Subject: Benchtop glue dispensing machine with camera

Hello,

We sell bench equipment by catalogue to small electronics and assembly shops. Many of them still lay glue by hand. We want a desktop three-axis dispensing machine whose camera finds the part and corrects the needle's path. We expect to sell 300 a year and want the build cost below €6,500.

Fixtures measure up to 230 × 250 mm, and the camera must see, and the needle reach, every point of them. The needle must touch the surface that the fixture stands on and clear parts 90 mm high. A loaded fixture weighs up to 8 kg. The head must carry 5 kg of tools. We advertise 500 mm/s in both level directions and 300 mm/s vertically. Needle position should repeat within 0.02 mm.

The machine works with 30 cc Luer lock syringes, 25.0 to 26.2 mm in outside diameter. Glue must stop cleanly between shots, and drips must not reach the drives or the electrics. Our customers have 220 V, with 500 W to spare, and air at 5 bar on 8 mm tube.

The operator's screen is 340 × 297 mm, weighs 1.8 kg and has a VESA 100 mount. It must tilt by hand and stay where it is put. With the screen fitted and all axes anywhere in their travel, the machine may take up 1000 mm of width, 750 mm of depth and 800 mm of height, not counting plugs at the back. It should weigh no more than 70 kg.

The emergency stop must halt all motion and vent the syringe, and the head must not drop. Where a moving part runs in a slot, the slot's end must not crush a finger (ISO 13854, 25 mm).

Please send us a proposal.

Regards,
Product manager, bench equipment

The designer's answer:

## How much travel a camera beside a needle needs

The needle and the lens can't share one axis. The light holder has a radius of 28 mm and the barrel 12.7 mm, so their centres must be at least 40.7 mm apart. I set them 42 mm apart across and 14 mm apart in depth. A 230 × 250 mm fixture then needs 272 × 264 mm of travel, and I choose 300 × 300. The area that is both seen and reached is 258 × 286 mm, so the table is 256 mm wide.

Vertical travel is 100 mm and starts with the needle on the table.

For the load cases I take 0.5 g on the level axes, which reaches 500 mm/s in about 25 mm, and 0.3 g vertically. Estimated moving masses are 11.6 kg for table and fixture, 14.8 kg on X with tools, and 6.8 kg on Z with tools.

## What moves, and where the bulky things go

| Question | Chosen | Alternative | Why it loses |
|---|---|---|---|
| Level axes | Y table under a fixed bridge | Bridge moves over a fixed table | Posts, beam and carriage make about 24 kg: 118 N at 0.5 g against 57 N |
| Bridge | Beam held at both ends | Arm from one post | An end load sags 64 times as much as a mid-span load on a beam clamped at both ends |
| Drive | Ball screws, 10 mm lead | Toothed belt pulls the slide | 0.1 mm of belt play is 0.1 mm at the needle |
| X motor | Behind the beam, 1:1 belt to the screw | In line with the screw | Its coupling would sit inside the left post, at the beam joint, and the motor would end 86 mm outside the body |
| Screen | On an arm at the right | Above the bridge | 510 + 297 = 807 mm, over the height limit and in the carriage's way |
| Frame | Aluminium | Steel | Floor plate, bed and beam alone gain about 24 kg, which takes an estimated 63 kg to 87 kg |

The Y motor can stay in line. It stands out through the rear panel, and the depth is still 661 mm.

## Three drives from two sizes

All motors turn at 3000 rpm, which on a 10 mm lead is exactly 500 mm/s. The controller holds Z to 300 mm/s.

| Axis | Needed | Rated thrust |
|---|---|---|
| Y | 11.6 kg × 4.9 = 57 N | 0.64 N m × 2π × 0.9 / 0.010 = 360 N |
| X | 14.8 kg × 4.9 = 73 N | the same × 0.97 for the belt = 350 N |
| Z | 6.8 kg × (9.81 + 2.94) = 87 N | 180 N from 0.32 N m |

Friction and the inertia of screw and rotor come on top. A 100 W motor might do on X and Y as well. I keep 200 W as a reserve until friction is measured.

The cost aim makes X and Y share their screw, rails, bearing blocks, nut housing and motor. It also rules out linear scales. Play in the X belt shrinks to a tenth: one turn is 100 mm of belt but 10 mm of carriage, so 0.1 mm of play becomes 0.01 mm. That is still half of the repeat target, so the play must be measured.

Each long screw is held by a matched pair of 7001 bearings and floats in a 6000 bearing at the far end. The pair stands 0.6 mm proud of its block, so the cap clamps the outer rings. The couplings are rated at 4 and 2 N m, against motor peaks of 1.92 and 0.96 N m. A ball screw runs back under load, so Z has a spring brake. The level axes need none.

With 80 N on a table corner, the worst guide block carries 20 × (1 + 128/39 + 160/31) = 189 N, against a rating of 11.4 kN. On Z at rest, 67 N at the needle acts 79 mm in front of the screw. The two pairs of blocks are 40 mm apart, so each block carries about 67 × 79 / (2 × 40) = 66 N, against 2.84 kN.

## A bridge that takes the X thrust

The posts are 20 mm thick and 132 mm deep. If both ends hold firm, the free 354 mm sways 73 / 3280 = 0.02 mm while X accelerates. At the peak thrust of 1050 N, the stress at the root is 93 N m / 8800 mm³ = 11 N/mm², away from the screw holes. The lightening window lies near mid-height, where the post is bent least. A knee braces each foot.

## Keeping glue out

The bridge's front cover has no slot. The carriage reaches over it with a top plate and under it with a foot plate. A cover lies over the Y screw, and the saddle's two cheeks rise on either side of it. Gutters under those two slots wall off the electrics without a break. The Y home sensor hangs from the spine under the Y cover, and its flag stands on the saddle. In a notch of the gutter, glue could reach it. Here the cover extends 37 mm past it on either side. The decks have a 10 mm lip.

## Holding the syringe and stopping the flow

A thumb screw pushes the barrel into a V, which takes 25.0 to 26.2 mm. One regulator and valve press the glue out. At rest, that valve joins the barrel to a small ejector, which holds the glue back. Without power the barrel vents through it.

The emergency stop acts through a two-channel relay. It removes torque at all three drives, opens their mains contactor, closes the Z brake and vents the barrel.

## Screen arm

Four springs press two nylon-lined halves on a 38 mm tube. With a friction coefficient of 0.25, 2 × 520 N × 0.25 × 0.019 m gives 4.9 N m. The screen's 18 N acts at most about 61 mm in front of the tube's axis, which takes 1.1 N m.

## Making 300 a year

At 300 a year I avoid moulds and casting patterns. Plate, bar and folded sheet give nearly every shape here without tooling of their own.

| Pieces | Material | Process | What it asks of the shape |
|---|---|---|---|
| Frame, beds, slides, mounts, head | aluminium 6061-T6 | milled, anodised | rounded pocket corners, few set-ups |
| Tie rods, Y cover spine | aluminium 6061-T6 | sawn, ends tapped, two more holes in the spine for the sensor | plain bar sections |
| Panels, covers, decks, chain tray | steel DC01, 1.5 mm | laser, bent where needed, powder coated | inside radius of 1.5 mm, but 10.5 mm on the top box's hood |
| Electrical trays, shaft guards, flags | steel DC01, 1.5 mm | laser, bent where needed, zinc plated | clinch nuts where screws need thread |
| Gutters | aluminium 5052-H32 | laser, bent | plain flanges |
| Screen arm's foot and tube | mild steel S235 | cut, welded, powder coated | drain hole in the foot |
| Bearing spacers | steel C45 | turned, faces ground | plain rings |
| Belt guard | PA12 | powder printed | one open side, so powder falls out |
| Interface board | FR4 | two-layer board | four screw holes |

Motors, drives, screws, guides, controller, camera, pneumatics and screen are bought.

## Leads to a moving head

Twelve leads and tubes climb the right upright and pass through a drag chain of 48 mm radius. The camera cable bends at 51 mm, about nine times its diameter, and the Z motor's lead at 45 mm, 7.5 times, so both must be high-flex types.

## Assembly and service

The floor plate gets its feet, pedestals and wired trays first, then the Y bed with its drive and the saddle. The left upright, X axis and right upright follow, then panels, Z unit, top box and head. The decks, the bridge's front cover and the Z foot plate go on last, because they come off for service. A recess in the left post lets a new belt pass over the screw's pulley. The motor slides 3 mm either way to tension it.

## Check against the brief

| Target | Verdict |
|---|---|
| Fixture 230 × 250 mm seen and reached | Met: 256 × 286 mm of the table, and still 241 × 286 mm once the X buffers have moved inwards. Finding the part and correcting the path to be tested |
| Needle touches the table, clears 90 mm | Met: 0 to 100 mm, but with no reserve at the bottom. For a shorter needle the syringe bar can be set 10 mm lower. Camera focus on tall work to be tested |
| 500 and 300 mm/s | Met at rated motor speed, with no speed reserve on X and Y |
| 8 kg and 5 kg | Drives and guides meet it. Sag of the 6 mm table at its corners to be tested |
| Repeat within 0.02 mm | To be tested |
| 1000 × 750 × 800 mm | Met: about 880 × 661 × 709 mm, with the cable loop and full travel |
| 70 kg | To be weighed: budget 55 kg, estimate from the pieces 63 kg |
| 220 V, 500 W | To be tested. The motors' ratings alone add up to 500 W, but accelerating all three axes takes at most 57 × 0.5 + 73 × 0.5 + 87 × 0.3 = 91 W. The 24 V side adds 3.4 A × 24 V = 82 W. Friction and losses come on top |
| Air, syringe, VESA 100 | Met: 8 mm inlet rated at 10 bar, V for 25.0 to 26.2 mm, screen slots on 100 × 100 mm |
| Screen stays put | Met by calculation: 4.9 against 1.1 N m. A hand tilts it with at most (4.9 + 1.1) / 0.179 = 34 N at the lower edge. Friction to be tested |
| Clean glue stop, drips | The Y home sensor lies 37 mm inside the edges of the Y cover, and the gutters have no opening beside it. Drips elsewhere, and the glue stop, to be tested |
| Emergency stop | To be tested. X and Y have no brakes, so their stopping distance must be measured, and the venting too. To hold the head, the Z brake needs 67 N × 0.010 m / (2π) = 0.11 N m. Its torque has still to be specified, and the head's drop before it closes measured |
| Finger gap 25 mm | Met at the table's slots, missed at the bridge's slot, at the Z slots' upper ends and at the uprights. The table's slots run on at least 34.5 mm past the saddle. If it overruns by 2.5 mm and squeezes its buffers by 7 mm, 34.5 − 2.5 − 7 = 25 mm stay free. The carriage has only 26 mm to the ends of its slot, which leaves 16.5 mm, so before release the X buffers, software limits and home point must move inwards by 8.5 mm. The drag chain has 1 mm of room above its tray and 1 mm under the top box, and how it keeps clear of both over the shorter travel has still to be worked out. The Z slots' lower ends leave 7.5 mm, or 1 mm with the buffers squeezed, but lie 4 mm behind the tool plate, out of a finger's reach. Their upper ends lie open and leave 26 − 2.5 − 4 = 19.5 mm, so the slots must run 5.5 mm higher. Outside the slots, the Z foot plate stops only about 17 mm from the uprights, so their hollow inner corners must also be set back, until 25 mm stay free there with the buffers squeezed. How the corners then meet the decks, the bridge's front cover and the tie rods has still to be worked out |
| Build cost €6,500 | Not costed: a priced parts list is due before release. Shared X and Y parts, no scales and no moulds serve it |

The model doesn't have three changes due before release yet: the X buffers, software limits and home point still sit too far out, the Z slots end too low, and the uprights' inner corners aren't set back.

Three weak spots are my own trade-offs and stay open:

- **Z guide blocks.** They are only 40 mm apart, and the needle hangs 226 mm below their middle. Any play in them grows more than fivefold. For 0.02 mm at the needle it must stay under 0.0035 mm, so preloaded blocks must be specified.
- **X beam.** It is an open channel. About 20 N m from the overhanging head, half to each post, twists it by 10 000 N mm × 229 mm / (26 000 N/mm² × 180 000 mm⁴) = 0.0005 rad at mid-span. That is 0.1 mm at the needle, and less towards the posts. This repeats, so calibration along X can correct it, but that has still to be worked out.
- **Table.** It is thin, to save moving mass. Its corner sag under 8 kg must be calculated before the thickness is settled.

design.py (build123d, millimetres) builds the pieces and their assembly, and ends with product, the parts list, where each made piece names the folder of its shop programs. Its other words: bodies: what moves as one, the first standing still; joins: how the copies of a body hold; joints: a tree, each at 0 in the pose drawn; stops: copies that meet at the end of a range; loops: pins that close a linkage; couples: gears, screws, belts and cables; cables: drawn only; order: each copy with the way it comes from, and how far; show: about six seconds of the product at work; carries: the load of its use; yearly: how many are made in a year; spec: the ratings, loads, sizes and flows of such a product; drives: what moves each axis; tools: tool points with their payload; unit: two parts of one bought reducer or screw. Part 1 of 5:

FILE: design.py
"""Desktop vision glue dispenser: Y table in the base, X carriage on a fixed bridge, Z head with camera and syringe."""
import math
from collections import namedtuple
from functools import cache

from build123d import *


# ---------------------------------------------------------------- Body
WIDTH, DEPTH = 500, 560
SILL, DECK, SHOULDER = 30, 166, 507  # heights of the base's lower edge, of its top and of the uprights' walls
SHEET, BEND = 1.5, 1.5  # all panels: thickness and inside radius
FOLD = SHEET + BEND
HALF = WIDTH / 2
INNER = HALF - SHEET
UPRIGHT_X, UPRIGHT_Y = 205, 425  # inner and front face of an upright
BRIDGE_LOW, BRIDGE_TOP, BRIDGE_HALF = 386, 510, 235
BRIDGE_MID = (BRIDGE_LOW + BRIDGE_TOP) / 2
DECK_FRONT, DECK_INNER, DECK_SKIRT, DECK_LIP = 53, 66, 16, 10
DECK_LAP, REAR_LEDGE = 8, 20  # where the decks lie on the front and rear panels
COVER_TAB, FINGER, Y_FINGER = 18, 26, 34.5  # a slide stops so far short of the end of its slot; on Y 25 stay free even with the buffer squeezed (ISO 13854)
FLOOR_T, POST_T, POST_GRIP = 12, 20, 11  # aluminium frame under the panels
POST_X, POST_Y = INNER - POST_T / 2, (UPRIGHT_Y + DEPTH) / 2
SPAN = INNER - POST_T
FLOOR_TOP = SILL + FLOOR_T
FLOOR_MID = SILL + FLOOR_T / 2
KNEE_L, KNEE_T, KNEE_H, KNEE_Y = 150, 16, 38, 542  # they brace the posts against the X drive's thrust
FOOT_X, FOOT_Y, FOOT_D = 200, (68, 456), 40
VENT_ROWS = ((96, 138), (77, 107))  # upper end of each row's first slot, y and z
VENT_COUNT, VENT_PITCH, VENT_W, VENT_RUN, VENT_DROP = 32, 10.6, 3.5, 27, 24
SIDE_SLOT_Y, SIDE_SLOT_Z, SIDE_SLOT_L, SIDE_SLOT_W, SIDE_HOLE_Z = 530, 130, 72, 5, 47
TIE_X, TIE_Z, TIE_D = 213.5, 275, 6
GUTTER_X, GUTTER_FLOOR, GUTTER_LEDGE = 69, 18, 12  # walls between the table's slots and the electrics

# ---------------------------------------------------------------- Front and rear panel
UPPER_ROW, LOWER_ROW = 130, 70
STOP_X, BUTTON_X, GAUGE_X, REGULATOR_X = -200, (-143, 88, 145, 202), 200, 143
STOP_HOLE, BUTTON_HOLE, GAUGE_HOLE, REGULATOR_HOLE = 22.3, 19.2, 30.4, 16.3  # IEC 60947-5-1 hole for the stop
GAUGE_BEZEL, KNOB_D = 34, 27
STOP_TRAVEL, BUTTON_TRAVEL, BUTTON_TAB = 5, 2.5, 4.75
REGULATOR_PORTS, REGULATOR_DEEP, GAUGE_DEEP = {"in": (-8, 7), "out": (-8, -7), "gauge": (8, -7)}, 42, 34
INLET_AT, FILTER_AT, FAN_AT, AIR_AT = (-178, 130), (-108, 130), (112, 124), (160, 92)  # x and z on the rear panel
MOTOR_GLAND, MONITOR_GLAND, GLAND_D = (52, 62), (208, 104), 25  # hole and nut pass a servo or HDMI plug
DATA_PORTS, PORT_D, PORT_DEEP = {"USB port": (158, 145), "LAN port": (190, 145)}, 22, 26
UPRIGHT_GROMMET = (535, 345)  # y and z in the left upright
GROMMETS = {"Upright grommet": (25, 19), "Box grommet": (18, 14)}  # hole and bore
FAN_PITCH, FAN_T, FAN_FLANGE, INLET_PITCH, FILTER_PITCH = 50, 25, 4, 40, 60
FILTER_EARTH = (18, -14)
INLET_TABS, INLET_EARTH, ROCKER_AT, ROCKER_TILT = ((7, -15.5), (4, 10.5), (4, 17.5)), -11.5, 14, 9  # each pole's pin, switch feed and switch outlet
TEE_ARM, TEE_D, TEE_HOLES, BRANCH_ARM = 17, 10, 9, 12.5

# ---------------------------------------------------------------- X and Y axis: x along the travel from its middle, y across, z up from the rail seats
TRAVEL, Z_TRAVEL, LEAD = 300, 100, 10
CARRIAGE_AT, SADDLE_AT, HEAD_AT = -8, 130, 12  # from mid-travel, as drawn
Z_DOWN, Z_UP = -Z_TRAVEL / 2 - HEAD_AT, Z_TRAVEL / 2 - HEAD_AT  # at the lower end the needle touches the table
Y_MIDDLE, Y_SEAT, X_SEAT = 285, 118, 478
Guide = namedtuple("Guide", "length width high waist pitch holes screw head sink top gap block_w block_l steel_l along across deep")
GUIDE = Guide(440, 15, 15, 11, 60, 8, 4, 7.5, 5.3, 28, 4.3, 34, 61.4, 39.4, 26, 26, 5)  # size 15 profile rail
Z_GUIDE = Guide(185, 12, 8, 10, 25, 8, 3, 6, 4.5, 13, 3, 27, 34.7, 21.7, 15, 20, 3.5)  # miniature 12 rail
Spindle = namedtuple("Spindle", "d thread journal journal_l end end_l ring bearing bearing_w spacer lip cap cap_pitch nut nut_l flange flat circle screw motor")
SPINDLE = Spindle(16, 392, 12, 36, 10, 15, 17.1, 28, 8, 6, 4, 5, 30, 28, 47, 48, 40, 38, 5, 84)  # 1610 ball screw on 7001 bearings
Z_SPINDLE = Spindle(12, 158, 8, 26, 6, 11, 12.5, 22, 7, 5, 3, 4, 25, 24, 30, 40, 30, 32, 4, 64)  # 1210 ball screw on 708 bearings
Servo = namedtuple("Servo", "square length pilot circle screw flange shaft shaft_l flat plugs")
SERVO = Servo(60, 76, 50, 70, 5, 7, 14, 30, 6, (38, 60))  # 200 W, 60 mm flange
Z_SERVO = Servo(40, 96, 30, 46, 4, 5, 8, 25, 3.5, (52, 68, 84))  # 100 W with brake, 40 mm flange
Coupling = namedtuple("Coupling", "d length hub clamp set_screw spindle servo")
COUPLINGS = {"Y": Coupling(34, 32, 10.5, 11.5, 4, SPINDLE, SERVO), "Z": Coupling(26, 24, 7, 8, 3, Z_SPINDLE, Z_SERVO)}  # rated at twice the motors' peak
HUB_SLIT, HUB_SEAT, END_FLAT = 1, 3.5, 0.5
# A slide meets its buffer 2.5 past the end of travel, and can squeeze it by 7 (X, Y) or 4 (Z) before metal meets.
BUFFER = {4: (16, 12), 3: (10, 8)}  # diameter and height by the stud's thread
BUFFER_DROP, Z_BUFFER_AT = 18.5, (41, 18.5)
NUT_FLANGE, PLUG_HIGH, CAP_GAP = 10, 9, 0.6
TAIL_D, TAIL_L, TAIL_RING, TAIL_BEARING, TAIL_W, TAIL_BLOCK = 10, 11, 15.1, 26, 8, 14  # floating end on a 6000 bearing
TAIL_SUNK = 2  # the floating bearing lies so deep in its block
RAIL_AT, BLOCK_AT = 39, 31
BED_HALF, BED_T, CHANNEL_HALF, CHANNEL_DEEP, RAIL_SHOULDER = 52, 38, 28, 24, 2.5
SCREW_UP, SCREW_START, HOUSING_HALF = 3, -176, 21
SCREW_END = SCREW_START + SPINDLE.thread
SUPPORTS_AT = (SCREW_START - 6, SCREW_END - TAIL_SUNK + TAIL_BLOCK / 2)
NUT_AT = 2.5  # the nut flange's seat from the slide's middle
MOUNT_T, Y_BED_FRONT = 12, 230
Y_MOTOR_AT = SCREW_START - SPINDLE.motor
Y_BED_REAR = Y_MOTOR_AT + MOUNT_T
PEDESTAL_AT, PEDESTAL_L, PEDESTAL_T = (188, -150), 160, 20
PEDESTAL_H = Y_SEAT - BED_T - FLOOR_TOP
Y_SENSOR_AT = 235  # the saddle passes 1 below it when its buffer is squeezed
TABLE_W, TABLE_L, TABLE_T, TABLE_TOP = 256, 320, 6, 198
SADDLE_L, SADDLE_HALF, SADDLE_T, CHEEK_T = 160, 64, 12, 12
SADDLE_TOP, CHEEK_AT = GUIDE.top + SADDLE_T, SADDLE_HALF - CHEEK_T / 2
CHEEK_H = TABLE_TOP - TABLE_T - Y_SEAT - SADDLE_TOP
Y_COVER_HALF, Y_COVER_TOP, Y_COVER_SKIRT, Y_COVER_END = 50, 188, 10, 40
COVER_BLOCK_Y, COVER_BLOCK_T, SPINE_W, SPINE_T = 14, 20, 30, 12
SPINE_FRONT, SPINE_REAR, SPINE_Z = COVER_BLOCK_Y + COVER_BLOCK_T / 2, Y_MIDDLE - Y_BED_REAR, Y_COVER_TOP - SHEET - SPINE_T / 2
PLATE_T, TONGUE_HALF = 12, 22  # X carriage
CARRIAGE_Y = X_SEAT - GUIDE.top - PLATE_T / 2
BELT_CENTRES, BELT_W, PULLEY_D, PULLEY_TEETH, PULLEY_W, PULLEY_AT = 90, 9, 30.7, 20, 14, -219.5  # HTD 280-5M-9
X_MOTOR_AT, X_MOUNT_T, BELT_TAKE_UP = -196, 10, 3
GUARD_R, GUARD_DEEP = 45, 22.3
BEAM_BACK = X_SEAT + BED_T
STANDOFF = 12
BRIDGE_BACK = BEAM_BACK + STANDOFF + SHEET

# ---------------------------------------------------------------- Z unit: x across, y up from the housing's lower edge, z forward from the rail seats
Z_LOW, Z_SEAT, Z_HIGH, Z_HALF, Z_FRONT, Z_SKIRT = 370, 392, 326, 50, 60, 12
Z_BASE_T, Z_BASE_H, Z_FOOT_T, Z_REBATE = 28, 258, 6, 11
Z_FOOT_PLAY = 0.5  # round the foot plate in the coated cover
Z_BASE_HALF, Z_BACK = Z_HALF - SHEET, Z_SEAT + Z_BASE_T
Z_RAIL_AT, Z_RAIL_MID, Z_BLOCK_AT, Z_LAND = 32, 104.5, (96.5, 136.5), 1.5
Z_SCREW_UP, Z_SCREW_START, Z_NUT_AT, Z_HOUSING_HALF, Z_MOUNT_T = 37, 163, 101.5, 18, 10
Z_MOTOR_AT, Z_HOUSING_LOW = Z_SCREW_START + Z_SPINDLE.motor, Z_NUT_AT - Z_SPINDLE.nut_l
SLIDER_LOW, SLIDER_H, SLIDER_HALF, SLIDER_T = 78.5, 90, 46, 8
SLIDER_FRONT = Z_GUIDE.top + SLIDER_T
BAR_AT, BAR_T, BAR_H, Z_SLOT_TOP = 30, 8, 61.5, 204
BAR_SCREWS, BAR_DOWELS = (96.5, 121.5), (85, 133)
FLAG_AT, FLAG_FRONT, SENSOR_PITCH = -BAR_AT - BAR_T / 2 - SHEET / 2, 40, 19
TOP_PLATE_Z, TOP_PLATE_T, TOP_PLATE_L, TOP_PLATE_HALF = 512, 10, 108, 58
BRACKET_L, BRACKET_T, BRACKET_H, BRACKET_WALL = 64, 14, 44, 8
BRACKET_Z = TOP_PLATE_Z + TOP_PLATE_T
X_SENSOR = (-29, 467)
HOME_HOLE, HOME_AT = 22, (X_SENSOR[0] - TRAVEL / 2, X_SENSOR[1])
BOX_LEFT, BOX_RIGHT, BOX_FRONT, BOX_L, BOX_H, BOX_R, BOX_FLOOR = -104, 65, 355, 205, 81, 12, 8
BOX_Z = Z_LOW + Z_BASE_H
NOTCH_Y, NOTCH_W, NOTCH_H = 161, 35, 33
FITTING_X, FITTING_Z, BUNDLE_AT = (-88, -62), 21, (-77, 51)
VALVE_Y, VALVE_L, EXHAUST_AT, THROTTLE_AT, FLOOR_WINDOW = 87, 56, -16, 11, (-75, 42)
VALVE_FACE, BRANCH_AT = VALVE_L / 2 - 6, 20

# ---------------------------------------------------------------- Head: from the middle of the tool plate's lower front edge
TOOL_W, TOOL_H, TOOL_T, TOOL_Y, TOOL_LOW = 107, 210, 10, 318, 301
OUTER_ROW, INNER_ROW, ROW_START, ROW_PITCH, KEYWAY_X = 45.5, 29, 12, 10, -17
TOOL_DOWELS, TOOL_STEP = 173, 22  # the plate has a second seat, one step higher, for tall work
CAMERA_AT, CAMERA_LOW, CAMERA_SQUARE, CAMERA_H = (-21, -28), 86, 29, 42
CAMERA_BACK = CAMERA_AT[1] + CAMERA_SQUARE / 2
CAMERA_HOLES = ((-10, 8), (10, 8), (0, 31))
LENS_D, LENS_L, LIGHT_D, LIGHT_H, LIGHT_TOP, LIGHT_PITCH = 40, 56, 54, 20, 21, 47
LIGHT_HOLES = [(LIGHT_PITCH / 2 * math.cos(turn), LIGHT_PITCH / 2 * math.sin(turn)) for turn in map(math.radians, (90, 210, 330))]
SYRINGE_AT, BARREL_D, BARREL_LOW, BARREL_L, NEEDLE_DROP = (21, -42), 25.4, -8, 100, 33
HOLDER_T, SYRINGE_BAR, SYRINGE_BAR_T, SYRINGE_BAR_H = 8, (12, 36), 10, 79
BARREL_ROOM, LUER_BORE, LUER_CONE = 27.5, 11.2, 2.5

# ---------------------------------------------------------------- Drag chain, monitor, electrical trays
LINKS, LINK_PITCH, LINK_W, LINK_H, CHAIN_R = 17, 25, 40, 20, 48
CHAIN_Y, CHAIN_FIXED, CHAIN_MOVING = 552, 40, -15
CHAIN_Z = BRIDGE_TOP + LINK_H / 2 + 1
CHAIN_HOLES = (4, 13)
MONITOR_W, MONITOR_H, MONITOR_T, BEZEL, TILT, ROLL = 340, 297, 34, 14, 10.5, 2.6
MONITOR_RIM, MONITOR_HUMP, MONITOR_SOCKETS, TILT_RANGE = 16, 230, (60, 74), 25
ARM_Y, ARM_Z, ARM_D, ARM_WALL, ARM_L, ARM_FOOT_T, MONITOR_X = 491, 400, 38, 4, 204, 4, 432
CLAMP_W, CLAMP_H, CLAMP_T, VESA, VESA_T, VESA_DROP = 40, 68, 26, 100, 5, 30  # VESA MIS-D 100
# Four springs of 130 N press the lined halves on the tube: 5 N m of friction against the monitor's 1.1, or 35 N by hand at its edge.
CLAMP_SCREWS, LINER_AT, LINER_W, LINER_T = (12, 26.5), 12, 15, 0.5
SPRING_D, SPRING_WIRE, SPRING_FREE, SPRING_FITTED, SPRING_SEAT = 9.6, 1.6, 21.5, 16, 5
TRAY_X, TRAY_W, TRAY_FRONT, TRAY_L = 155, 142, 62, 470
TRAY_TOP = FLOOR_TOP + STANDOFF + SHEET
DRIVE_Y = {"Z": 148, "X": 300, "Y": 452}
DRIVE_PLUGS = {name: (58, 18 * k) for k, name in enumerate(("mains", "motor", "encoder", "STO", "I/O", "bus in", "bus out"), -3)}
DRIVE_EARTH = (36, -70, 12)
CONTROLLER_PLUGS = {"board": (-58, -40), "bus": (-58, -10), "LAN port": (-58, 10), "USB port": (-58, 30), "24 V": (-58, 50), "camera": (58, 10), "video": (58, 40)}
PLUG_TOP, DRIVE_EARS, CONTROLLER_EARS, SUPPLY_HOLES = 30, (40, 70), (40, 66), (52.5, 38.5)
BOARD_Y, CONTROLLER_Y, SUPPLY_Y, DIN_Y = 114, 232, 362, 470
DIN_X = {"Earth terminals": 103, "Mains terminals": 129, "Contactor": 166, "Safety relay": 201}
DIN_SIZES = {"Earth terminals": (24, 48, 40), "Mains terminals": (26, 48, 40), "Contactor": (45, 58, 57), "Safety relay": (22.5, 90, 64)}
LUG_T, TOOTHED_T = 0.8, 0.5
DIN_HIGH, DIN_L = 7.5, 130  # EN 60715 rail 35 x 7.5
BOARD_W, BOARD_L, BOARD_T, BOARD_HOLES, BOARD_LIFT = 126, 76, 1.6, (58, 33), 8
BOARD_PLUGS = {"24 V": (-44, 29), "safe 24 V": (-30, 29), "brake": (-16, 29), "valve 1": (-2, 29), "valve 2": (12, 29), "light": (26, 29), "fan": (40, 29),
               "ready": (-47, -30), "button 2": (-37, -30), "button 3": (-27, -30), "button 4": (-17, -30), "gauge 1": (-5, -30), "gauge 2": (7, -30),
               "Y home": (19, -30), "X home": (31, -30), "Z home": (43, -30), "controller": (-52, 0), "brake signal": (-16, -3)}

# ---------------------------------------------------------------- Threads and fits
PITCH = {3: 0.5, 4: 0.7, 5: 0.8, 6: 1, 8: 1.25, 12: 1}
CLEAR = {3: 3.4, 4: 4.5, 5: 5.5, 6: 6.6, 8: 9}
COUNTERBORE = {3: 6.5, 4: 8, 5: 10, 6: 11, 8: 15}
CAP_HEAD = {3: 5.5, 4: 7, 5: 8.5, 6: 10, 8: 13}
KEY = {3: 2.5, 4: 3, 5: 4, 6: 5, 8: 6}
NYLOC = {4: (7, 3.2, 5), 5: (8, 4.7, 6.2)}  # flats, height of the hexagon and in all
WASHER = {3: (3.2, 7, 0.5), 5: (5.3, 10, 1)}  # bore, outside and thickness
CLINCH = {3: (4.2, 6.3, 1.5), 4: (5.4, 7.9, 2)}  # hole, body and height
TIGHT, SLIP, LEAD_IN = -0.02, 0.02, 0.5  # dowel holes against the pin; chamfer of bores

LOW = (Align.CENTER, Align.CENTER, Align.MIN)
UP, DOWN, LEFT, RIGHT, FRONT, BACK = (0, 0, 1), (0, 0, -1), (-1, 0, 0), (1, 0, 0), (0, -1, 0), (0, 1, 0)
SIDES = {"Left": -1, "Right": 1}


# ================================================================ Where everything lies
def both(size):
    return -size, size


def grid(*axes):
    """All points of the given x, y and z; each is one number or several."""
    xs, ys, zs = [a if isinstance(a, (tuple, list)) else [a] for a in axes]
    return [(x, y, z) for x in xs for y in ys for z in zs]


def seats(frame, way, *axes):
    """Places on a grid whose z, the side of a screw's head, points that way."""
    return [frame * Plane(point, z_dir=way).location for point in grid(*axes)]


def flanks(frame, x, y, z):
    """The same seats on the left and the right flank."""
    return seats(frame, LEFT, -x, y, z) + seats(frame, RIGHT, x, y, z)


def corners(circle):
    return both(circle / 2 * math.sqrt(0.5))


def rail_holes(guide):
    return [(k - (guide.holes - 1) / 2) * guide.pitch for k in range(guide.holes)]


WORLD = Location()
Y_AXIS = Pos(0, Y_MIDDLE, Y_SEAT) * Rot(0, 0, -90)
X_AXIS = Pos(0, X_SEAT, BRIDGE_MID) * Rot(90, 0, 0)
AXES = {"Y": Y_AXIS, "X": X_AXIS}
SLIDES = {"Y": Y_AXIS * Pos(SADDLE_AT, 0, 0), "X": X_AXIS * Pos(CARRIAGE_AT, 0, 0)}
CARRIAGE = Pos(CARRIAGE_AT, 0, 0)
Z_AXIS = CARRIAGE * Pos(0, Z_SEAT, Z_LOW) * Rot(90, 0, 0)
BOX = CARRIAGE * Pos(0, BOX_FRONT, BOX_Z)
HEAD = CARRIAGE * Pos(0, TOOL_Y, TOOL_LOW)
CAMERA = HEAD * Pos(*CAMERA_AT, CAMERA_LOW)
LIGHT = HEAD * Pos(*CAMERA_AT, LIGHT_TOP)
SYRINGE = HEAD * Pos(*SYRINGE_AT, BARREL_LOW)
CLAMP = Pos(MONITOR_X, ARM_Y, ARM_Z) * Rot(-TILT, 0, 0)
VESA_FACE = CLAMP * Pos(0, -CLAMP_T - VESA_T, -VESA_DROP)
MONITOR = VESA_FACE * Rot(0, -ROLL, 0) * Rot(90, 0, 0)
BOARD = Pos(TRAY_X, BOARD_Y, TRAY_TOP - SHEET + BOARD_LIFT)
DRIVES = {axis: Pos(-TRAY_X - 2, y, TRAY_TOP) for axis, y in DRIVE_Y.items()}


def on_screw(frame, along):
    return frame * Plane((along, 0, SCREW_UP), x_dir=BACK, z_dir=RIGHT).location


def on_z_screw(high):
    return Z_AXIS * Plane((0, high, Z_SCREW_UP), x_dir=RIGHT, z_dir=FRONT).location


def on_front(x, z):
    return Pos(x, 0, z) * Rot(90, 0, 0)


def on_rear(x, z):
    return Plane((x, DEPTH, z), x_dir=LEFT, z_dir=BACK).location


SCREWS = {"Y": on_screw(Y_AXIS, SCREW_START), "X": on_screw(X_AXIS, SCREW_START), "Z": on_z_screw(Z_SCREW_START)}
NUTS = {"Y": on_screw(SLIDES["Y"], NUT_AT), "X": on_screw(SLIDES["X"], NUT_AT), "Z": on_z_screw(Z_NUT_AT)}
TAILS = {k: on_screw(AXES[k], SCREW_END) for k in AXES}
MOTORS = {"Y": on_screw(Y_AXIS, Y_MOTOR_AT), "X": X_AXIS * Plane((X_MOTOR_AT, 0, SCREW_UP - BELT_CENTRES), x_dir=DOWN, z_dir=LEFT).location,
          "Z": on_z_screw(Z_MOTOR_AT) * Rot(0, 0, 180)}
SCREW_PULLEY = on_screw(X_AXIS, PULLEY_AT)
MOTOR_PULLEY = MOTORS["X"] * Pos(0, 0, X_MOTOR_AT - PULLEY_AT)
Y_SENSOR = Plane((0, Y_MIDDLE - Y_SENSOR_AT, SPINE_Z - SPINE_T / 2), x_dir=RIGHT, z_dir=DOWN).location
Z_SENSOR = Z_AXIS * Plane((FLAG_AT, Z_MOTOR_AT - Z_MOUNT_T, FLAG_FRONT), x_dir=LEFT, z_dir=FRONT).location


@cache
def chain_links(moved):
    """x, z and slope of each link of the drag chain with the carriage moved so far: the loop rolls at half its speed."""
    def on_track(run, loop):
        turn = (run - loop + CHAIN_FIXED) / CHAIN_R
        if turn < 0:
            return CHAIN_FIXED + run, CHAIN_Z
        if turn < math.pi:
            return loop + CHAIN_R * math.sin(turn), CHAIN_Z + CHAIN_R * (1 - math.cos(turn))
        return loop - (turn - math.pi) * CHAIN_R, CHAIN_Z + 2 * CHAIN_R

    loop = TRAVEL / 2
    for _ in range(12):
        pins, run = [on_track(0, loop)], 0
        while len(pins) < LINKS:
            for _ in range(7):
                run += LINK_PITCH - math.dist(on_track(run, loop), pins[-1])
            pins.append(on_track(run, loop))
        loop += (CHAIN_MOVING + moved - pins[-1][0]) / 2
    return [(*a, math.degrees(math.atan2(abs(b[1] - a[1]), b[0] - a[0]))) for a, b in zip(pins, pins[1:])] + [(*pins[-1], 180)]


CHAIN = [Pos(x, CHAIN_Y, z) * Rot(0, -slope, 0) for x, z, slope in chain_links(0)]
CHAIN_BODIES = ["frame", *[f"link {k}" for k in range(1, LINKS - 1)], "carriage"]
BUTTONS = [on_front(x, UPPER_ROW) for x in BUTTON_X]
GAUGES = [on_front(x, LOWER_ROW) for x in both(GAUGE_X)]
REGULATORS = [on_front(-REGULATOR_X, LOWER_ROW) * Rot(0, 0, 180), on_front(REGULATOR_X, LOWER_ROW)]
STOP = on_front(STOP_X, UPPER_ROW)
FITTINGS = [BOX * on_front(x, FITTING_Z) for x in FITTING_X]
FAN = on_rear(*FAN_AT) * Pos(0, 0, -SHEET) * Rot(0, 180, 0)
GLANDS = [on_rear(*MOTOR_GLAND), on_rear(*MONITOR_GLAND)]
TEE = Pos(40, 22, FLOOR_TOP)
EJECTOR = BOX * Pos(FITTING_X[1], VALVE_Y + EXHAUST_AT, BOX_FLOOR + 26) * Rot(0, 0, 225)
OUTLETS = [BOX * Pos(0, VALVE_Y - VALVE_FACE, 0) * on_front(x, FITTING_Z) for x in FITTING_X]

# The base's four panels and both decks each have a stud, and an earth wire of their own to the floor plate
EARTH_POINTS = {name: Pos(x, y, FLOOR_TOP) * Rot(0, 0, turn) for name, x, y, turn in (
    ("filter", -76, 455, -90), ("terminals", 76, 515, 90), ("carriage", 231, 300, -90), ("Front panel", -238, 50, 90), ("Rear panel", 10, 545, 0),
    *[(f"{name} {panel}", side * x, y, turn) for name, side in SIDES.items() for panel, x, y, turn in (("side panel", 238, 245, 90), ("deck", 231, 100, -90))])}
EARTH_STUDS = {"Front panel": Plane((-INNER, 10, 98), x_dir=UP, z_dir=RIGHT).location, "Rear panel": Plane((-60, DEPTH, 62), x_dir=LEFT, z_dir=FRONT).location,
               **{f"{name} side panel": Plane((side * HALF, 185, DECK - 9.5), x_dir=FRONT, z_dir=(-side, 0, 0)).location for name, side in SIDES.items()},
               **{f"{name} deck": EARTH_POINTS[f"{name} deck"] * Pos(0, 0, DECK + SHEET - FLOOR_TOP) * Rot(180, 0, 0) for name in SIDES}}
CARRIAGE_EARTH = BOX * Pos(0, NOTCH_Y - 11, BOX_FLOOR)
DRIVE_EARTHS = {axis: at * Pos(DRIVE_EARTH) * Rot(0, 0, 180) for axis, at in DRIVES.items()}
# On aluminium a lug lies on a toothed washer and a pad that is left bare, under a screw with a spring washer
EARTH_PADS = {"earth": (list(EARTH_POINTS.values()), "frame"), "drive earth": (list(DRIVE_EARTHS.values()), "frame"), "carriage earth": ([CARRIAGE_EARTH], "carriage")}

BEARINGS = [SCREWS[k] * Pos(0, 0, -n * SPINDLE.bearing_w) for k in AXES for n in (1, 2)]
Z_BEARINGS = [SCREWS["Z"] * Pos(0, 0, -n * Z_SPINDLE.bearing_w) for n in (1, 2)]

AT = {
    "Floor plate": [Pos(0, DEPTH / 2, SILL)],
    **{f"{name} post": [Pos(side * POST_X, POST_Y, SILL)] for name, side in SIDES.items()},
    "Knee": [Pos(side * SPAN, KNEE_Y, FLOOR_TOP) * Rot(0, 0, 90 - 90 * side) for side in SIDES.values()],
    **{f"{name} side panel": [Pos(side * (HALF - SHEET / 2), 0, SILL)] for name, side in SIDES.items()},
    **{f"{name} upright cover": [Pos(side * UPRIGHT_X, UPRIGHT_Y, DECK)] for name, side in SIDES.items()},
    **{f"{name} deck": [Pos(side * DECK_INNER, DECK_FRONT, DECK)] for name, side in SIDES.items()},
    "Upright cap": [Pos(side * UPRIGHT_X, UPRIGHT_Y, SHOULDER + SHEET / 2) * Rot(0, 90 - 90 * side, 0) for side in SIDES.values()],
    "Cable tie rod": [Pos(x, POST_Y, TIE_Z) * Rot(90, 0, 0) for x in both(TIE_X)],
    "Front panel": [Pos(0, 0, SILL)],
    "Rear panel": [Pos(0, DEPTH, SILL)],
    "Bridge front cover": [Pos(0, UPRIGHT_Y - SHEET, BRIDGE_LOW)],
    "Bridge rear cover": [Pos(0, BRIDGE_BACK, BRIDGE_LOW)],
    "Chain tray": [Pos(0, BRIDGE_BACK, BRIDGE_TOP)],
    "Y cover": [Pos(0, 0, Y_COVER_TOP)],
    "Y cover block": [Pos(0, COVER_BLOCK_Y, DECK)],
    "Y cover spine": [Pos(0, SPINE_FRONT, SPINE_Z)],
    **{f"{name} gutter": [Pos(side * GUTTER_X, 0, Y_SEAT - BED_T)] for name, side in SIDES.items()},
    "Drive tray": [Pos(-TRAY_X, TRAY_FRONT, TRAY_TOP - SHEET)],
    "Control tray": [Pos(TRAY_X, TRAY_FRONT, TRAY_TOP - SHEET)],
    "Interface board": [BOARD],
    "Pedestal": [Pos(0, Y_MIDDLE - along, FLOOR_TOP) for along in PEDESTAL_AT],
    "Y bed": [Y_AXIS],
    "X beam": [X_AXIS],
    "Fixed block": [SCREWS[k] for k in AXES],
    "Bearing cap": [SCREWS[k] * Pos(0, 0, -2 * SPINDLE.bearing_w - SPINDLE.cap) for k in AXES],
    "Bearing spacer": [SCREWS[k] * Pos(0, 0, -2 * SPINDLE.bearing_w - SPINDLE.spacer) for k in AXES],
    "Floating block": [TAILS[k] for k in AXES],
    "Nut housing": [NUTS[k] for k in AXES],
    "Y motor mount": [MOTORS["Y"]],
    "Coupling guard": [SCREWS["Y"] * Pos(0, HOUSING_HALF + SHEET, 0)],
    "Pulley guard": [SCREWS["X"] * Pos(0, HOUSING_HALF + SHEET, 0)],
    "X motor mount": [MOTORS["X"]],
    "Belt guard": [MOTORS["X"] * Pos(0, 0, X_MOUNT_T)],
    "Saddle": [SLIDES["Y"] * Pos(0, 0, GUIDE.top)],
    "Saddle cheek": [SLIDES["Y"] * Pos(0, y, SADDLE_TOP) for y in both(CHEEK_AT)],
    "Y flag": [SLIDES["Y"] * Pos(0, 0, SADDLE_TOP)],
    "Table": [Pos(0, Y_MIDDLE - SADDLE_AT, TABLE_TOP - TABLE_T)],
    "X carriage": [SLIDES["X"] * Pos(0, 0, GUIDE.top)],
    "X top plate": [CARRIAGE * Pos(0, Z_BACK, TOP_PLATE_Z)],
    "Z bracket": [CARRIAGE * Pos(0, Z_BACK, BRACKET_Z)],
    "Z base": [Z_AXIS],
    "Z foot plate": [CARRIAGE * Pos(0, Z_SEAT, Z_LOW)],
    "Z fixed block": [SCREWS["Z"]],
    "Z bearing cap": [SCREWS["Z"] * Pos(0, 0, -2 * Z_SPINDLE.bearing_w - Z_SPINDLE.cap)],
    "Z bearing spacer": [SCREWS["Z"] * Pos(0, 0, -2 * Z_SPINDLE.bearing_w - Z_SPINDLE.spacer)],
    "Z motor mount": [on_z_screw(Z_MOTOR_AT)],
    "Z cover": [Z_AXIS * Pos(0, 0, Z_FRONT)],
    "Z slider": [Z_AXIS * Pos(0, SLIDER_LOW, Z_GUIDE.top)],
    "Z nut housing": [NUTS["Z"]],
    "Tool bar": [Z_AXIS * Pos(x, SLIDER_LOW, SLIDER_FRONT) for x in both(BAR_AT)],
    "Z flag": [Z_AXIS * Pos(FLAG_AT, SLIDER_LOW + BAR_H, FLAG_FRONT)],
    "Box floor": [BOX],
    "Box front wall": [BOX],
    "Box rear wall": [BOX * Pos(0, BOX_L - SHEET, 0)],
    "Box hood": [BOX * Pos(0, 0, BOX_H)],
    "Tool plate": [HEAD],
    "Camera block": [HEAD * Pos(CAMERA_AT[0], 0, CAMERA_LOW)],
    "Light holder": [LIGHT],
    "Syringe bar": [HEAD * Pos(SYRINGE_BAR[0], 0, BARREL_LOW)],
    "Syringe clamp": [SYRINGE * Pos(0, 0, SYRINGE_BAR_H)],
    "Syringe seat": [SYRINGE * Pos(0, 0, -HOLDER_T)],
    "Arm foot": [Pos(HALF, ARM_Y, ARM_Z)],
    "Arm tube": [Pos(HALF + ARM_FOOT_T, ARM_Y, ARM_Z) * Rot(0, 90, 0)],
    "Tilt saddle": [CLAMP],
    "Tilt cap": [CLAMP],
    "VESA plate": [VESA_FACE],
    # bought
    "Levelling foot": [Pos(point) for point in grid(both(FOOT_X), FOOT_Y, 0)],
    "Foot nut": [Pos(point) for point in grid(both(FOOT_X), FOOT_Y, SILL - 4)],
    "Rail": [AXES[k] * Pos(0, y, 0) for k in AXES for y in both(RAIL_AT)],
    "Guide block": [SLIDES[k] * Pos(x, y, 0) for k in AXES for y in both(RAIL_AT) for x in both(BLOCK_AT)],
    "Z rail": [Z_AXIS * Pos(x, Z_RAIL_MID, 0) * Rot(0, 0, 90) for x in both(Z_RAIL_AT)],
    "Z guide block": [Z_AXIS * Pos(point) * Rot(0, 0, 90) for point in grid(both(Z_RAIL_AT), Z_BLOCK_AT, 0)],
    "Ball screw": [SCREWS[k] for k in AXES],
    "Ball nut": [NUTS[k] for k in AXES],
    "Z ball screw": [SCREWS["Z"]],
    "Z ball nut": [NUTS["Z"]],
    "Fixed bearing inner": BEARINGS, "Fixed bearing outer": BEARINGS,
    "Z bearing inner": Z_BEARINGS, "Z bearing outer": Z_BEARINGS,
    "Floating bearing inner": [TAILS[k] for k in AXES], "Floating bearing outer": [TAILS[k] for k in AXES],
    "Circlip": [TAILS[k] * Pos(0, 0, TAIL_W) for k in AXES],
    "Lock nut": [SCREWS[k] * Pos(0, 0, -2 * SPINDLE.bearing_w - SPINDLE.spacer) for k in AXES],
    "Z lock nut": [SCREWS["Z"] * Pos(0, 0, -2 * Z_SPINDLE.bearing_w - Z_SPINDLE.spacer)],
    "Servo stator": [MOTORS[k] for k in AXES], "Servo rotor": [MOTORS[k] for k in AXES],
    "Z servo stator": [MOTORS["Z"]], "Z servo rotor": [on_z_screw(Z_MOTOR_AT)], "Z servo brake": [MOTORS["Z"]],
    "Servo encoder": [MOTORS[k] for k in AXES], "Z servo encoder": [MOTORS["Z"]],
    "Y coupling": [SCREWS["Y"] * Pos(0, 0, SERVO.shaft_l - SPINDLE.motor)],
    "Z coupling": [SCREWS["Z"] * Pos(0, 0, Z_SERVO.shaft_l - Z_SPINDLE.motor)],
    "Screw pulley": [SCREW_PULLEY], "Motor pulley": [MOTOR_PULLEY], "Timing belt": [SCREW_PULLEY],
    "Slot sensor": [Y_SENSOR, Z_SENSOR],
    "X home sensor": [CARRIAGE * Pos(*X_SENSOR, BRACKET_Z + BRACKET_T)],
    "Sensor nut": [CARRIAGE * Pos(*X_SENSOR, BRACKET_Z + BRACKET_T)],
    "Home plug": [Pos(*HOME_AT, BRIDGE_TOP)],
    "Chain fixed end": CHAIN[:1], "Chain link": CHAIN[1:-1], "Chain moving end": CHAIN[-1:],
    "Stop guard": [STOP], "Stop body": [STOP], "Stop head": [STOP], "Stop nut": [STOP], "Stop contacts": [STOP],
    "Button body": BUTTONS, "Button cap": BUTTONS, "Button nut": BUTTONS,
    "Gauge case": GAUGES, "Gauge display": GAUGES, "Gauge clip": GAUGES,
    "Regulator body": REGULATORS, "Regulator nut": REGULATORS, "Regulator knob": REGULATORS,
    "Mains inlet": [on_rear(*INLET_AT)], "Mains rocker": [on_rear(*INLET_AT) * Pos(0, ROCKER_AT, 2) * Rot(0, -ROCKER_TILT, 0)],
    "Mains filter": [on_rear(*FILTER_AT) * Pos(0, 0, -SHEET) * Rot(0, 180, 0)],
    "Fan frame": [FAN], "Fan rotor": [FAN],
    "Air filter": [on_rear(*AIR_AT)],
    "Bulkhead nut": [at * Pos(0, 0, -SHEET) * Rot(0, 180, 0) for at in (on_rear(*AIR_AT), *FITTINGS)],
    "Upright grommet": [Pos(-UPRIGHT_X, *UPRIGHT_GROMMET) * Rot(0, 90, 0)], "Box grommet": [BOX * on_front(*BUNDLE_AT)],
    **{name: [on_rear(*at)] for name, at in DATA_PORTS.items()}, "Port nut": [on_rear(*at) for at in DATA_PORTS.values()],
    "Edge trim": [BOX * Plane((BOX_LEFT, NOTCH_Y, 0), x_dir=BACK, z_dir=RIGHT).location],
    "Cable gland": GLANDS, "Gland nut": GLANDS,
    "Earth lug": [*[at * Pos(0, 0, SHEET) for at in EARTH_STUDS.values()], *[at * Pos(0, 0, TOOTHED_T) for pads, _ in EARTH_PADS.values() for at in pads]],
    "Tube plug": [Pos(HALF + ARM_FOOT_T + ARM_L, ARM_Y, ARM_Z) * Rot(0, 90, 0)],
    "Tilt liner": [CLAMP * Rot(turn, 0, 0) * Pos(x, 0, 0) for turn in (180, 0) for x in both(LINER_AT)],
    "Tilt spring": seats(CLAMP, BACK, both(CLAMP_SCREWS[0]), SPRING_SEAT, both(CLAMP_SCREWS[1])),
    "Servo drive": list(DRIVES.values()),
    "Controller": [Pos(TRAY_X, CONTROLLER_Y, TRAY_TOP)],
    "Power supply": [Pos(TRAY_X, SUPPLY_Y, TRAY_TOP) * Rot(0, 0, 180)],
    "DIN rail": [Pos(TRAY_X - 3, DIN_Y, TRAY_TOP)],
    **{name: [Pos(x, DIN_Y, TRAY_TOP + DIN_HIGH)] for name, x in DIN_X.items()},
    "Air fitting": FITTINGS, "Air tee": [TEE], "Branch tee": OUTLETS[:1], "Valve fitting": OUTLETS[1:],
    "Solenoid valve": [BOX * Pos(x, VALVE_Y, BOX_FLOOR) for x in FITTING_X],
    "Vacuum ejector": [EJECTOR],
    "Camera": [CAMERA], "Camera plug": [CAMERA * Pos(0, 0, CAMERA_H)], "Lens": [CAMERA],
    "Lens screw": [CAMERA * Rot(0, 0, turn) * on_front(0, -drop) * Pos(0, 0, LENS_D / 2) for turn, drop in ((-35, 18), (5, 33))], "Ring light": [LIGHT],
    "Syringe barrel": [SYRINGE], "Syringe piston": [SYRINGE], "Syringe cap": [SYRINGE], "Needle": [SYRINGE],
    "Monitor case": [MONITOR], "Monitor screen": [MONITOR],
}

# ---------------------------------------------------------------- Fasteners. Each set stands once: it places its screws and makes their holes in every piece.
# Set screws, and all screws in the drives and on what travels, are fitted with medium thread locker.
Fix = namedtuple("Fix", "kind d length places body", defaults=["frame"])
FIX = {
    # frame
    "post foot": Fix("Cap screw", 5, 25, flanks(WORLD, SPAN + POST_GRIP, (438, 470, 502, KNEE_Y), FLOOR_MID)),
    "post dowels": Fix("Dowel", 5, 12, flanks(WORLD, SPAN, (454, 520), FLOOR_MID)),
    "knee feet": Fix("Cap screw", 6, 25, [s for at in AT["Knee"] for s in seats(at, UP, (-135, -90, -45), 0, 15)]),
    "knee ends": Fix("Cap screw", 6, 25, flanks(WORLD, SPAN + POST_GRIP, KNEE_Y, (FLOOR_TOP + 10, FLOOR_TOP + KNEE_H - 9))),
    "beam ends": Fix("Cap screw", 8, 25, flanks(X_AXIS, SPAN + POST_GRIP, both(RAIL_AT), -25)),
    "beam dowels": Fix("Dowel", 5, 12, flanks(X_AXIS, SPAN, both(RAIL_AT), -10)),
    "pedestals": Fix("Cap screw", 6, 25, seats(Y_AXIS, UP, PEDESTAL_AT, both(40), 15 - BED_T - PEDESTAL_H)),
    "pedestal dowels": Fix("Dowel", 5, 12, seats(Y_AXIS, UP, PEDESTAL_AT, both(65), -BED_T - PEDESTAL_H)),
    "bed": Fix("Cap screw", 6, 20, seats(Y_AXIS, UP, PEDESTAL_AT, both(16.5), 7 - BED_T)),
    "bed dowels": Fix("Dowel", 5, 12, seats(Y_AXIS, UP, PEDESTAL_AT, 0, -BED_T)),
    # panels
    "sides": Fix("Button screw", 4, 10, flanks(WORLD, HALF, (466, 516), 332) + flanks(WORLD, HALF, (455, 527), 256)),
    "left shoulder": Fix("Button screw", 4, 8, seats(WORLD, LEFT, -HALF, (466, 516), 426)),
    "sills": Fix("Button screw", 4, 10, flanks(WORLD, HALF, (41, 267, 485), FLOOR_MID)),
    "front corners": Fix("Button screw", 4, 8, flanks(WORLD, HALF, 10, (49, 147))),
    "deck skirts": Fix("Bright screw", 3, 6, flanks(WORLD, HALF + SHEET, (135, 273, 411), DECK - 9.5)),
    "deck rear": Fix("Bright screw", 3, 6, seats(WORLD, UP, (-190, -80, 80, 190), DEPTH - 12, DECK + SHEET)),
    "upright fronts": Fix("Button screw", 4, 10, seats(WORLD, FRONT, both(POST_X), UPRIGHT_Y, (222, 361))),
    "upright backs": Fix("Button screw", 4, 10, seats(WORLD, BACK, both(POST_X), DEPTH, (222, 361, 470))),
    "tie rods": Fix("Button screw", 3, 8, [s for x in both(TIE_X) for s in seats(WORLD, FRONT, x, UPRIGHT_Y, TIE_Z) + seats(WORLD, BACK, x, DEPTH, TIE_Z)]),
    "rear panel": Fix("Button screw", 4, 10, seats(WORLD, BACK, both(POST_X), DEPTH, (95, 150))
                      + seats(WORLD, BACK, (-120, 0, 120), DEPTH, FLOOR_MID)),
    "caps": Fix("Button screw", 3, 8, seats(WORLD, UP, both(241), (443, 501), SHOULDER + SHEET)),
    "bridge front": Fix("Bright screw", 3, 6, seats(WORLD, FRONT, both(195), UPRIGHT_Y - SHEET, 427)),
    "bridge top": Fix("Bright screw", 3, 6, seats(WORLD, UP, both(214), (462, 501), BRIDGE_TOP)),
    "bridge standoffs": Fix("Standoff", 4, 8, seats(X_AXIS, DOWN, (-90, 60, 180), both(RAIL_AT), -BED_T)),
    "bridge back": Fix("Button screw", 4, 8, seats(X_AXIS, DOWN, (-90, 60, 180), -RAIL_AT, X_SEAT - BRIDGE_BACK)
                       + seats(X_AXIS, DOWN, -90, RAIL_AT, X_SEAT - BRIDGE_BACK)),
    "chain tray": Fix("Button screw", 4, 8, seats(X_AXIS, DOWN, (60, 180), RAIL_AT, X_SEAT - BRIDGE_BACK - SHEET)),
    "cover block": Fix("Button screw", 3, 8, seats(AT["Y cover block"][0], DOWN, both(32), 0, -SHEET)),
    "Y cover": Fix("Button screw", 3, 8, seats(WORLD, UP, both(20), (COVER_BLOCK_Y, SPINE_REAR + MOUNT_T / 2), Y_COVER_TOP)),
    "spine": Fix("Cap screw", 4, 20, seats(WORLD, FRONT, both(5), SPINE_FRONT - 12, SPINE_Z) + seats(WORLD, BACK, both(5), SPINE_REAR + MOUNT_T, SPINE_Z)),
    "gutters": Fix("Button screw", 4, 8, seats(Y_AXIS, UP, [along + 5 for along in PEDESTAL_AT], both(59), SHEET - BED_T)),
    # Y table and drive
    "Y mount": Fix("Cap screw", 6, 20, seats(Y_AXIS, LEFT, Y_MOTOR_AT + 6.5, both(38), -28)),
    "Y mount dowels": Fix("Dowel", 5, 12, seats(Y_AXIS, LEFT, Y_BED_REAR, both(38), -10)),
    **{name.lower(): Fix("Bright screw", 3, 6, seats(AT[name][0], BACK, both(14), 0, -1)) for name in ("Coupling guard", "Pulley guard")},
    "cheeks": Fix("Cap screw", 4, 20, seats(SLIDES["Y"], UP, (-56, 0, 56), both(CHEEK_AT), SADDLE_TOP + 12), "table"),
    "cheek dowels": Fix("Dowel", 3, 8, seats(SLIDES["Y"], UP, both(BLOCK_AT), both(CHEEK_AT), SADDLE_TOP), "table"),
    "table": Fix("Countersunk screw", 4, 16, seats(SLIDES["Y"], UP, both(70), both(CHEEK_AT), TABLE_TOP - Y_SEAT), "table"),
    "Y flag": Fix("Button screw", 3, 8, seats(AT["Y flag"][0], UP, (57, 65), 9, SHEET), "table"),
    # X carriage and drive
    "X mount": Fix("Cap screw", 5, 16, seats(X_AXIS, UP, X_MOTOR_AT - X_MOUNT_T / 2, both(20), 7 - BED_T)),
    "X mount dowels": Fix("Dowel", 3, 8, seats(X_AXIS, DOWN, X_MOTOR_AT - X_MOUNT_T / 2, both(32), -BED_T)),
    "screw pulley": Fix("Set screw", 4, 8, seats(SCREW_PULLEY, BACK, 0, SPINDLE.end / 2 + 7.5, 0), "X screw"),
    "motor pulley": Fix("Set screw", 4, 6, seats(MOTOR_PULLEY, BACK, 0, SERVO.flat + 6, 0), "X rotor"),
    "guard": Fix("Cap screw", 3, 12, seats(MOTORS["X"], UP, 7, both(38), X_MOUNT_T + 5) + seats(MOTORS["X"], UP, 39, 0, X_MOUNT_T + 5)),
    "bracket front": Fix("Cap screw", 5, 30, seats(CARRIAGE, UP, (-BLOCK_AT, 0, BLOCK_AT), CARRIAGE_Y, BRACKET_Z + 8.5), "carriage"),
    "bracket rear": Fix("Cap screw", 5, 16, seats(CARRIAGE, UP, both(14), Z_BACK + BRACKET_L - 10, BRACKET_Z + 7), "carriage"),
    "bracket dowels": Fix("Dowel", 3, 20, seats(CARRIAGE, UP, both(9), CARRIAGE_Y, TOP_PLATE_Z + TOP_PLATE_T / 2), "carriage"),
    "Z base": Fix("Cap screw", 5, 20, seats(CARRIAGE, BACK, (-20, 0, 20), Z_BACK + BRACKET_WALL, BRACKET_Z + 34), "carriage"),
    "Z base dowels": Fix("Dowel", 5, 12, seats(CARRIAGE, FRONT, both(40), Z_BACK, BRACKET_Z + 34), "carriage"),
    "Z foot": Fix("Countersunk screw", 4, 16, seats(CARRIAGE, DOWN, both(24), Z_BACK - 10, Z_LOW) + seats(CARRIAGE, DOWN, both(9), CARRIAGE_Y, Z_LOW), "carriage"),
    "chain fixed": Fix("Countersunk screw", 3, 8, seats(CHAIN[0], UP, CHAIN_HOLES, 0, 2 - LINK_H / 2)),
    "chain moving": Fix("Countersunk screw", 3, 8, seats(CHAIN[-1], UP, [LINK_PITCH - x for x in CHAIN_HOLES], 0, 2 - LINK_H / 2), "carriage"),
    # Z unit
    "Z rails": Fix("Cap screw", 3, 10, [s for at in AT["Z rail"] for s in seats(at, UP, rail_holes(Z_GUIDE), 0, Z_GUIDE.high - Z_GUIDE.sink)], "carriage"),
    "Z blocks": Fix("Cap screw", 3, 8, [s for at in AT["Z guide block"] for s in seats(at, UP, both(Z_GUIDE.along / 2), both(Z_GUIDE.across / 2), Z_GUIDE.top + 5)], "head"),
    "Z fixed block": Fix("Cap screw", 4, 30, seats(SCREWS["Z"], FRONT, both(6), -Z_SCREW_UP - 20, -5.5), "carriage"),
    "Z block dowels": Fix("Dowel", 3, 8, seats(SCREWS["Z"], BACK, both(13.5), Z_LAND - Z_SCREW_UP, -5.5), "carriage"),
    "Z cap": Fix("Cap screw", 3, 10, seats(AT["Z bearing cap"][0], DOWN, both(Z_SPINDLE.cap_pitch / 2), both(Z_SPINDLE.cap_pitch / 2), 0), "carriage"),
    "Z nut": Fix("Cap screw", 4, 16, seats(NUTS["Z"], DOWN, corners(Z_SPINDLE.circle), corners(Z_SPINDLE.circle), -NUT_FLANGE), "head"),
    "Z housing": Fix("Cap screw", 3, 10, seats(Z_AXIS, DOWN, both(13.5), (Z_HOUSING_LOW + 5, Z_HOUSING_LOW + 15), SLIDER_FRONT - 4.5), "head"),
    "Z mount": Fix("Cap screw", 4, 30, seats(Z_AXIS, DOWN, both(26), Z_MOTOR_AT - Z_MOUNT_T / 2, -22), "carriage"),
    "Z mount dowels": Fix("Dowel", 3, 8, seats(Z_AXIS, UP, both(12), Z_MOTOR_AT - Z_MOUNT_T / 2, 0), "carriage"),
    "Z motor": Fix("Cap screw", 4, 12, seats(MOTORS["Z"], DOWN, corners(Z_SERVO.circle), corners(Z_SERVO.circle), -Z_SERVO.flange), "carriage"),
    "Z upper buffers": Fix("Buffer", 3, 5, seats(Z_AXIS, FRONT, both(Z_BUFFER_AT[0]), Z_MOTOR_AT - Z_MOUNT_T, Z_BUFFER_AT[1]), "carriage"),
    "Z lower buffers": Fix("Buffer", 3, 5, seats(Z_AXIS, BACK, both(Z_BUFFER_AT[0]), Z_FOOT_T, Z_BUFFER_AT[1]), "carriage"),
    "tool bars": Fix("Cap screw", 4, 12, seats(Z_AXIS, DOWN, both(BAR_AT), BAR_SCREWS, SLIDER_FRONT - 3.5), "head"),
    "bar dowels": Fix("Dowel", 3, 8, seats(Z_AXIS, DOWN, both(BAR_AT), BAR_DOWELS, SLIDER_FRONT), "head"),
    "Z flag": Fix("Button screw", 3, 8, seats(AT["Z flag"][0], LEFT, -SHEET / 2, (-15, -6), 0), "head"),
    "Z sensor": Fix("Cap screw", 3, 8, seats(Z_SENSOR, UP, both(SENSOR_PITCH / 2), 0, 3), "carriage"),
    "Y sensor": Fix("Cap screw", 3, 8, seats(Y_SENSOR, UP, both(SENSOR_PITCH / 2), 0, 3)),
    # Z cover and top box
    "Z cover": Fix("Bright screw", 3, 6, flanks(Z_AXIS, Z_HALF, (20, 115, 223), -Z_SKIRT / 2), "carriage"),
    "box floor": Fix("Cap screw", 5, 16, seats(CARRIAGE, UP, (-34, 0, 34), Z_BACK - 12, BOX_Z + BOX_FLOOR), "carriage"),
    "box front": Fix("Button screw", 3, 8, seats(BOX, FRONT, both(57), 0, BOX_FLOOR / 2), "carriage"),
    "box rear": Fix("Button screw", 3, 8, seats(BOX, BACK, (-85, 45), BOX_L, BOX_FLOOR / 2), "carriage"),
    "hood": Fix("Button screw", 3, 8, seats(BOX, LEFT, BOX_LEFT, (52, 130), BOX_FLOOR / 2) + seats(BOX, RIGHT, BOX_RIGHT, (52, 180), BOX_FLOOR / 2), "carriage"),
    "valves": Fix("Cap screw", 3, 8, [s for at in AT["Solenoid valve"] for s in seats(at, UP, 11.5, both(16), 3)], "carriage"),
    # head
    "tool plate": Fix("Cap screw", 4, 16, seats(HEAD, FRONT, both(BAR_AT), 4.5, [TOOL_DOWELS + z for z in both(TOOL_STEP / 2)]), "head"),
    "tool dowels": Fix("Dowel", 3, 8, seats(HEAD, FRONT, both(BAR_AT), TOOL_T, TOOL_DOWELS), "head"),
    "camera block": Fix("Cap screw", 4, 16, seats(HEAD, FRONT, -OUTER_ROW, CAMERA_BACK + 4.5, (92, 112)), "head"),
    "camera dowels": Fix("Dowel", 3, 8, seats(HEAD, BACK, KEYWAY_X, -1.5, (82, 106)), "head"),

    "camera": Fix("Cap screw", 3, 12, [s for x, z in CAMERA_HOLES for s in seats(CAMERA, BACK, x, CAMERA_SQUARE / 2 + 8, z)], "head"),
    "light holder": Fix("Cap screw", 3, 10, seats(HEAD, BACK, (CAMERA_AT[0] - 16, CAMERA_AT[0] + 16), 4, LIGHT_TOP + HOLDER_T / 2), "head"),
    "light": Fix("Cap screw", 3, 10, [LIGHT * Pos(x, y, HOLDER_T - 3.5) for x, y in LIGHT_HOLES], "head"),
    "syringe bar": Fix("Cap screw", 4, 12, seats(HEAD, FRONT, INNER_ROW, 5 - SYRINGE_BAR_T, (12, 52)), "head"),
    "syringe clamp": Fix("Cap screw", 3, 10, seats(AT["Syringe bar"][0], UP, (6, 18), -SYRINGE_BAR_T / 2, SYRINGE_BAR_H + 4.5), "head"),
    "syringe seat": Fix("Cap screw", 3, 10, seats(AT["Syringe bar"][0], DOWN, (6, 18), -SYRINGE_BAR_T / 2, -4.5), "head"),
    "upper thumb": Fix("Thumb screw", 3, 10, seats(SYRINGE, RIGHT, BARREL_D / 2 + 10, 0, SYRINGE_BAR_H + HOLDER_T / 2), "head"),
    "lower thumb": Fix("Thumb screw", 3, 10, seats(SYRINGE, RIGHT, 15.5, 0, -HOLDER_T / 2 - 1), "head"),
    # monitor
    "arm": Fix("Cap screw", 5, 16, seats(AT["Arm foot"][0], RIGHT, ARM_FOOT_T, both(25), both(26))),
    "tilt stop": Fix("Cap screw", 4, 6, seats(CLAMP * Rot(TILT - TILT_RANGE / 2, 0, 0), BACK, 0, ARM_D / 2, 0)),
    "tilt clamp": Fix("Cap screw", 5, 35, [at * Pos(0, 0, SPRING_FITTED) for at in AT["Tilt spring"]], "monitor"),  # run in flush with the cap, with thread locker
    "VESA plate": Fix("Countersunk screw", 4, 16, seats(CLAMP, FRONT, 0, -CLAMP_T - VESA_T, both(CLAMP_SCREWS[1])), "monitor"),
    "monitor": Fix("Button screw", 4, 10, seats(MONITOR, DOWN, both(VESA / 2), both(VESA / 2), -VESA_T), "monitor"),
    # electrics
    "tray standoffs": Fix("Standoff", 4, 8, [s for x in both(TRAY_X) for s in seats(Pos(x, TRAY_FRONT, 0), UP, both(58), (7, TRAY_L - 7), FLOOR_TOP)]),
    "drives": Fix("Button screw", 4, 8, [at * Pos(side * DRIVE_EARS[0], side * DRIVE_EARS[1], 2) for at in AT["Servo drive"] for side in both(1)]),
    "controller": Fix("Button screw", 4, 8, seats(AT["Controller"][0], UP, both(CONTROLLER_EARS[0]), both(CONTROLLER_EARS[1]), 2)),
    "supply washers": Fix("Washer", 3, 0, seats(AT["Power supply"][0], DOWN, both(SUPPLY_HOLES[0]), both(SUPPLY_HOLES[1]), -SHEET)),
    "DIN rail": Fix("Button screw", 4, 8, seats(AT["DIN rail"][0], UP, both(45), 0, 1)),
    "board": Fix("Bright screw", 3, 6, seats(BOARD, UP, both(BOARD_HOLES[0]), both(BOARD_HOLES[1]), BOARD_T)),
    "inlet": Fix("Countersunk screw", 3, 8, seats(AT["Mains inlet"][0], UP, both(INLET_PITCH / 2), 0, 3)),
    "filter": Fix("Bright screw", 3, 6, seats(AT["Mains filter"][0], DOWN, both(FILTER_PITCH / 2), 0, -SHEET)),
    "fan": Fix("Button screw", 4, 12, seats(FAN, DOWN, both(FAN_PITCH / 2), both(FAN_PITCH / 2), -SHEET)),
    **{f"{name} washers": Fix("Toothed washer", 4, 0, pads, body) for name, (pads, body) in EARTH_PADS.items()},
    **{name: Fix("Earth screw", 4, 10, [at * Pos(0, 0, TOOTHED_T + LUG_T) for at in pads], body) for name, (pads, body) in EARTH_PADS.items()},
    "earth studs": Fix("Clinch stud", 4, 10, list(EARTH_STUDS.values())),
    "earth nuts": Fix("Nyloc nut", 4, 0, [at * Pos(0, 0, SHEET + LUG_T) for at in EARTH_STUDS.values()]),
    "base tee": Fix("Cap screw", 3, 8, seats(TEE, UP, both(TEE_HOLES), TEE_HOLES, 3)),
}
FIX["supply"] = Fix("Bright screw", 3, 4, [at * Pos(0, 0, 0.5) for at in FIX["supply washers"].places])  # they may enter its case by 2 at most
FIX["trays"] = Fix("Button screw", 4, 8, [at * Pos(0, 0, STANDOFF + SHEET) for at in FIX["tray standoffs"].places])
for axis, rider, motor_screw in (("Y", "table", 16), ("X", "carriage", 25)):  # the two long axes are alike
    FIX |= {
        f"{axis} rails": Fix("Cap screw", 4, 20, seats(AXES[axis], UP, rail_holes(GUIDE), both(RAIL_AT), GUIDE.high - GUIDE.sink)),
        f"{axis} blocks": Fix("Cap screw", 4, 12, [s for at in grid(both(BLOCK_AT), both(RAIL_AT), 0)
                                                   for s in seats(SLIDES[axis] * Pos(at), UP, both(GUIDE.along / 2), both(GUIDE.across / 2), GUIDE.top + 7.5)], rider),
        f"{axis} supports": Fix("Cap screw", 5, 16, seats(AXES[axis], DOWN, SUPPORTS_AT, both(8), -CHANNEL_DEEP - 8)),
        f"{axis} support dowels": Fix("Dowel", 3, 8, seats(AXES[axis], UP, SUPPORTS_AT, both(16.5), -CHANNEL_DEEP)),
        f"{axis} cap": Fix("Cap screw", 4, 12, seats(SCREWS[axis], DOWN, both(SPINDLE.cap_pitch / 2), both(SPINDLE.cap_pitch / 2), -2 * SPINDLE.bearing_w - SPINDLE.cap)),
        f"{axis} nut": Fix("Cap screw", 5, 20, seats(NUTS[axis], DOWN, corners(SPINDLE.circle), corners(SPINDLE.circle), -NUT_FLANGE), rider),
        f"{axis} housing": Fix("Cap screw", 5, 16, seats(SLIDES[axis], UP, (NUT_AT + 23, NUT_AT + 40), both(15), GUIDE.top + 6.5), rider),
        f"{axis} near buffer": Fix("Buffer", 4, 6, seats(SCREWS[axis], UP, 0, -BUFFER_DROP, SPINDLE.lip)),
        f"{axis} far buffer": Fix("Buffer", 4, 6, seats(TAILS[axis], DOWN, 0, -BUFFER_DROP, -TAIL_SUNK)),
        f"{axis} motor": Fix("Cap screw", 5, motor_screw, seats(MOTORS[axis], DOWN, corners(SERVO.circle), corners(SERVO.circle), -SERVO.flange)),
    }
FIX["X motor washers"] = Fix("Washer", 5, 0, seats(MOTORS["X"], UP, corners(SERVO.circle), corners(SERVO.circle), X_MOUNT_T))  # they bridge the take-up slots
FIX["X motor nuts"] = Fix("Nyloc nut", 5, 0, [at * Pos(0, 0, WASHER[5][2]) for at in FIX["X motor washers"].places])
for axis, size in COUPLINGS.items():  # each slit hub is clamped on its shaft and backed by a set screw on the flat
    at, long = AT[f"{axis} coupling"][0], 2 * size.set_screw
    FIX |= {
        f"{axis} hub clamps": Fix("Cap screw", 3, 10, seats(at, BACK, size.clamp, HUB_SEAT, both(size.hub)), f"{axis} screw"),
        f"{axis} coupling": Fix("Set screw", size.set_screw, long, seats(at, BACK, 0, size.spindle.end / 2 - END_FLAT + long, size.hub)
                                + seats(at, BACK, 0, size.servo.flat + long, -size.hub), f"{axis} screw"),
    }

# Screws that go into clinch nuts: the thickness from the head to the nut, and the sheets that share the nuts
CLINCHED = {
    "front corners": (2 * SHEET, ["Front panel-1"]),
    "deck skirts": (2 * SHEET, ["Left side panel-1", "Right side panel-1"]),
    "deck rear": (2 * SHEET, ["Rear panel-1"]),
    "inlet": (3 + SHEET, ["Rear panel-1"]),
    "bridge front": (2 * SHEET, ["Left upright cover-1", "Right upright cover-1"]),
    "bridge top": (2 * SHEET, ["Upright cap-1", "Upright cap-2"]),
    "chain fixed": (3 + SHEET, ["Chain tray-1"]),
    "drives": (2 + SHEET, ["Drive tray-1"]),
    "controller": (2 + SHEET, ["Control tray-1"]),
    "DIN rail": (1 + SHEET, ["Control tray-1"]),
}
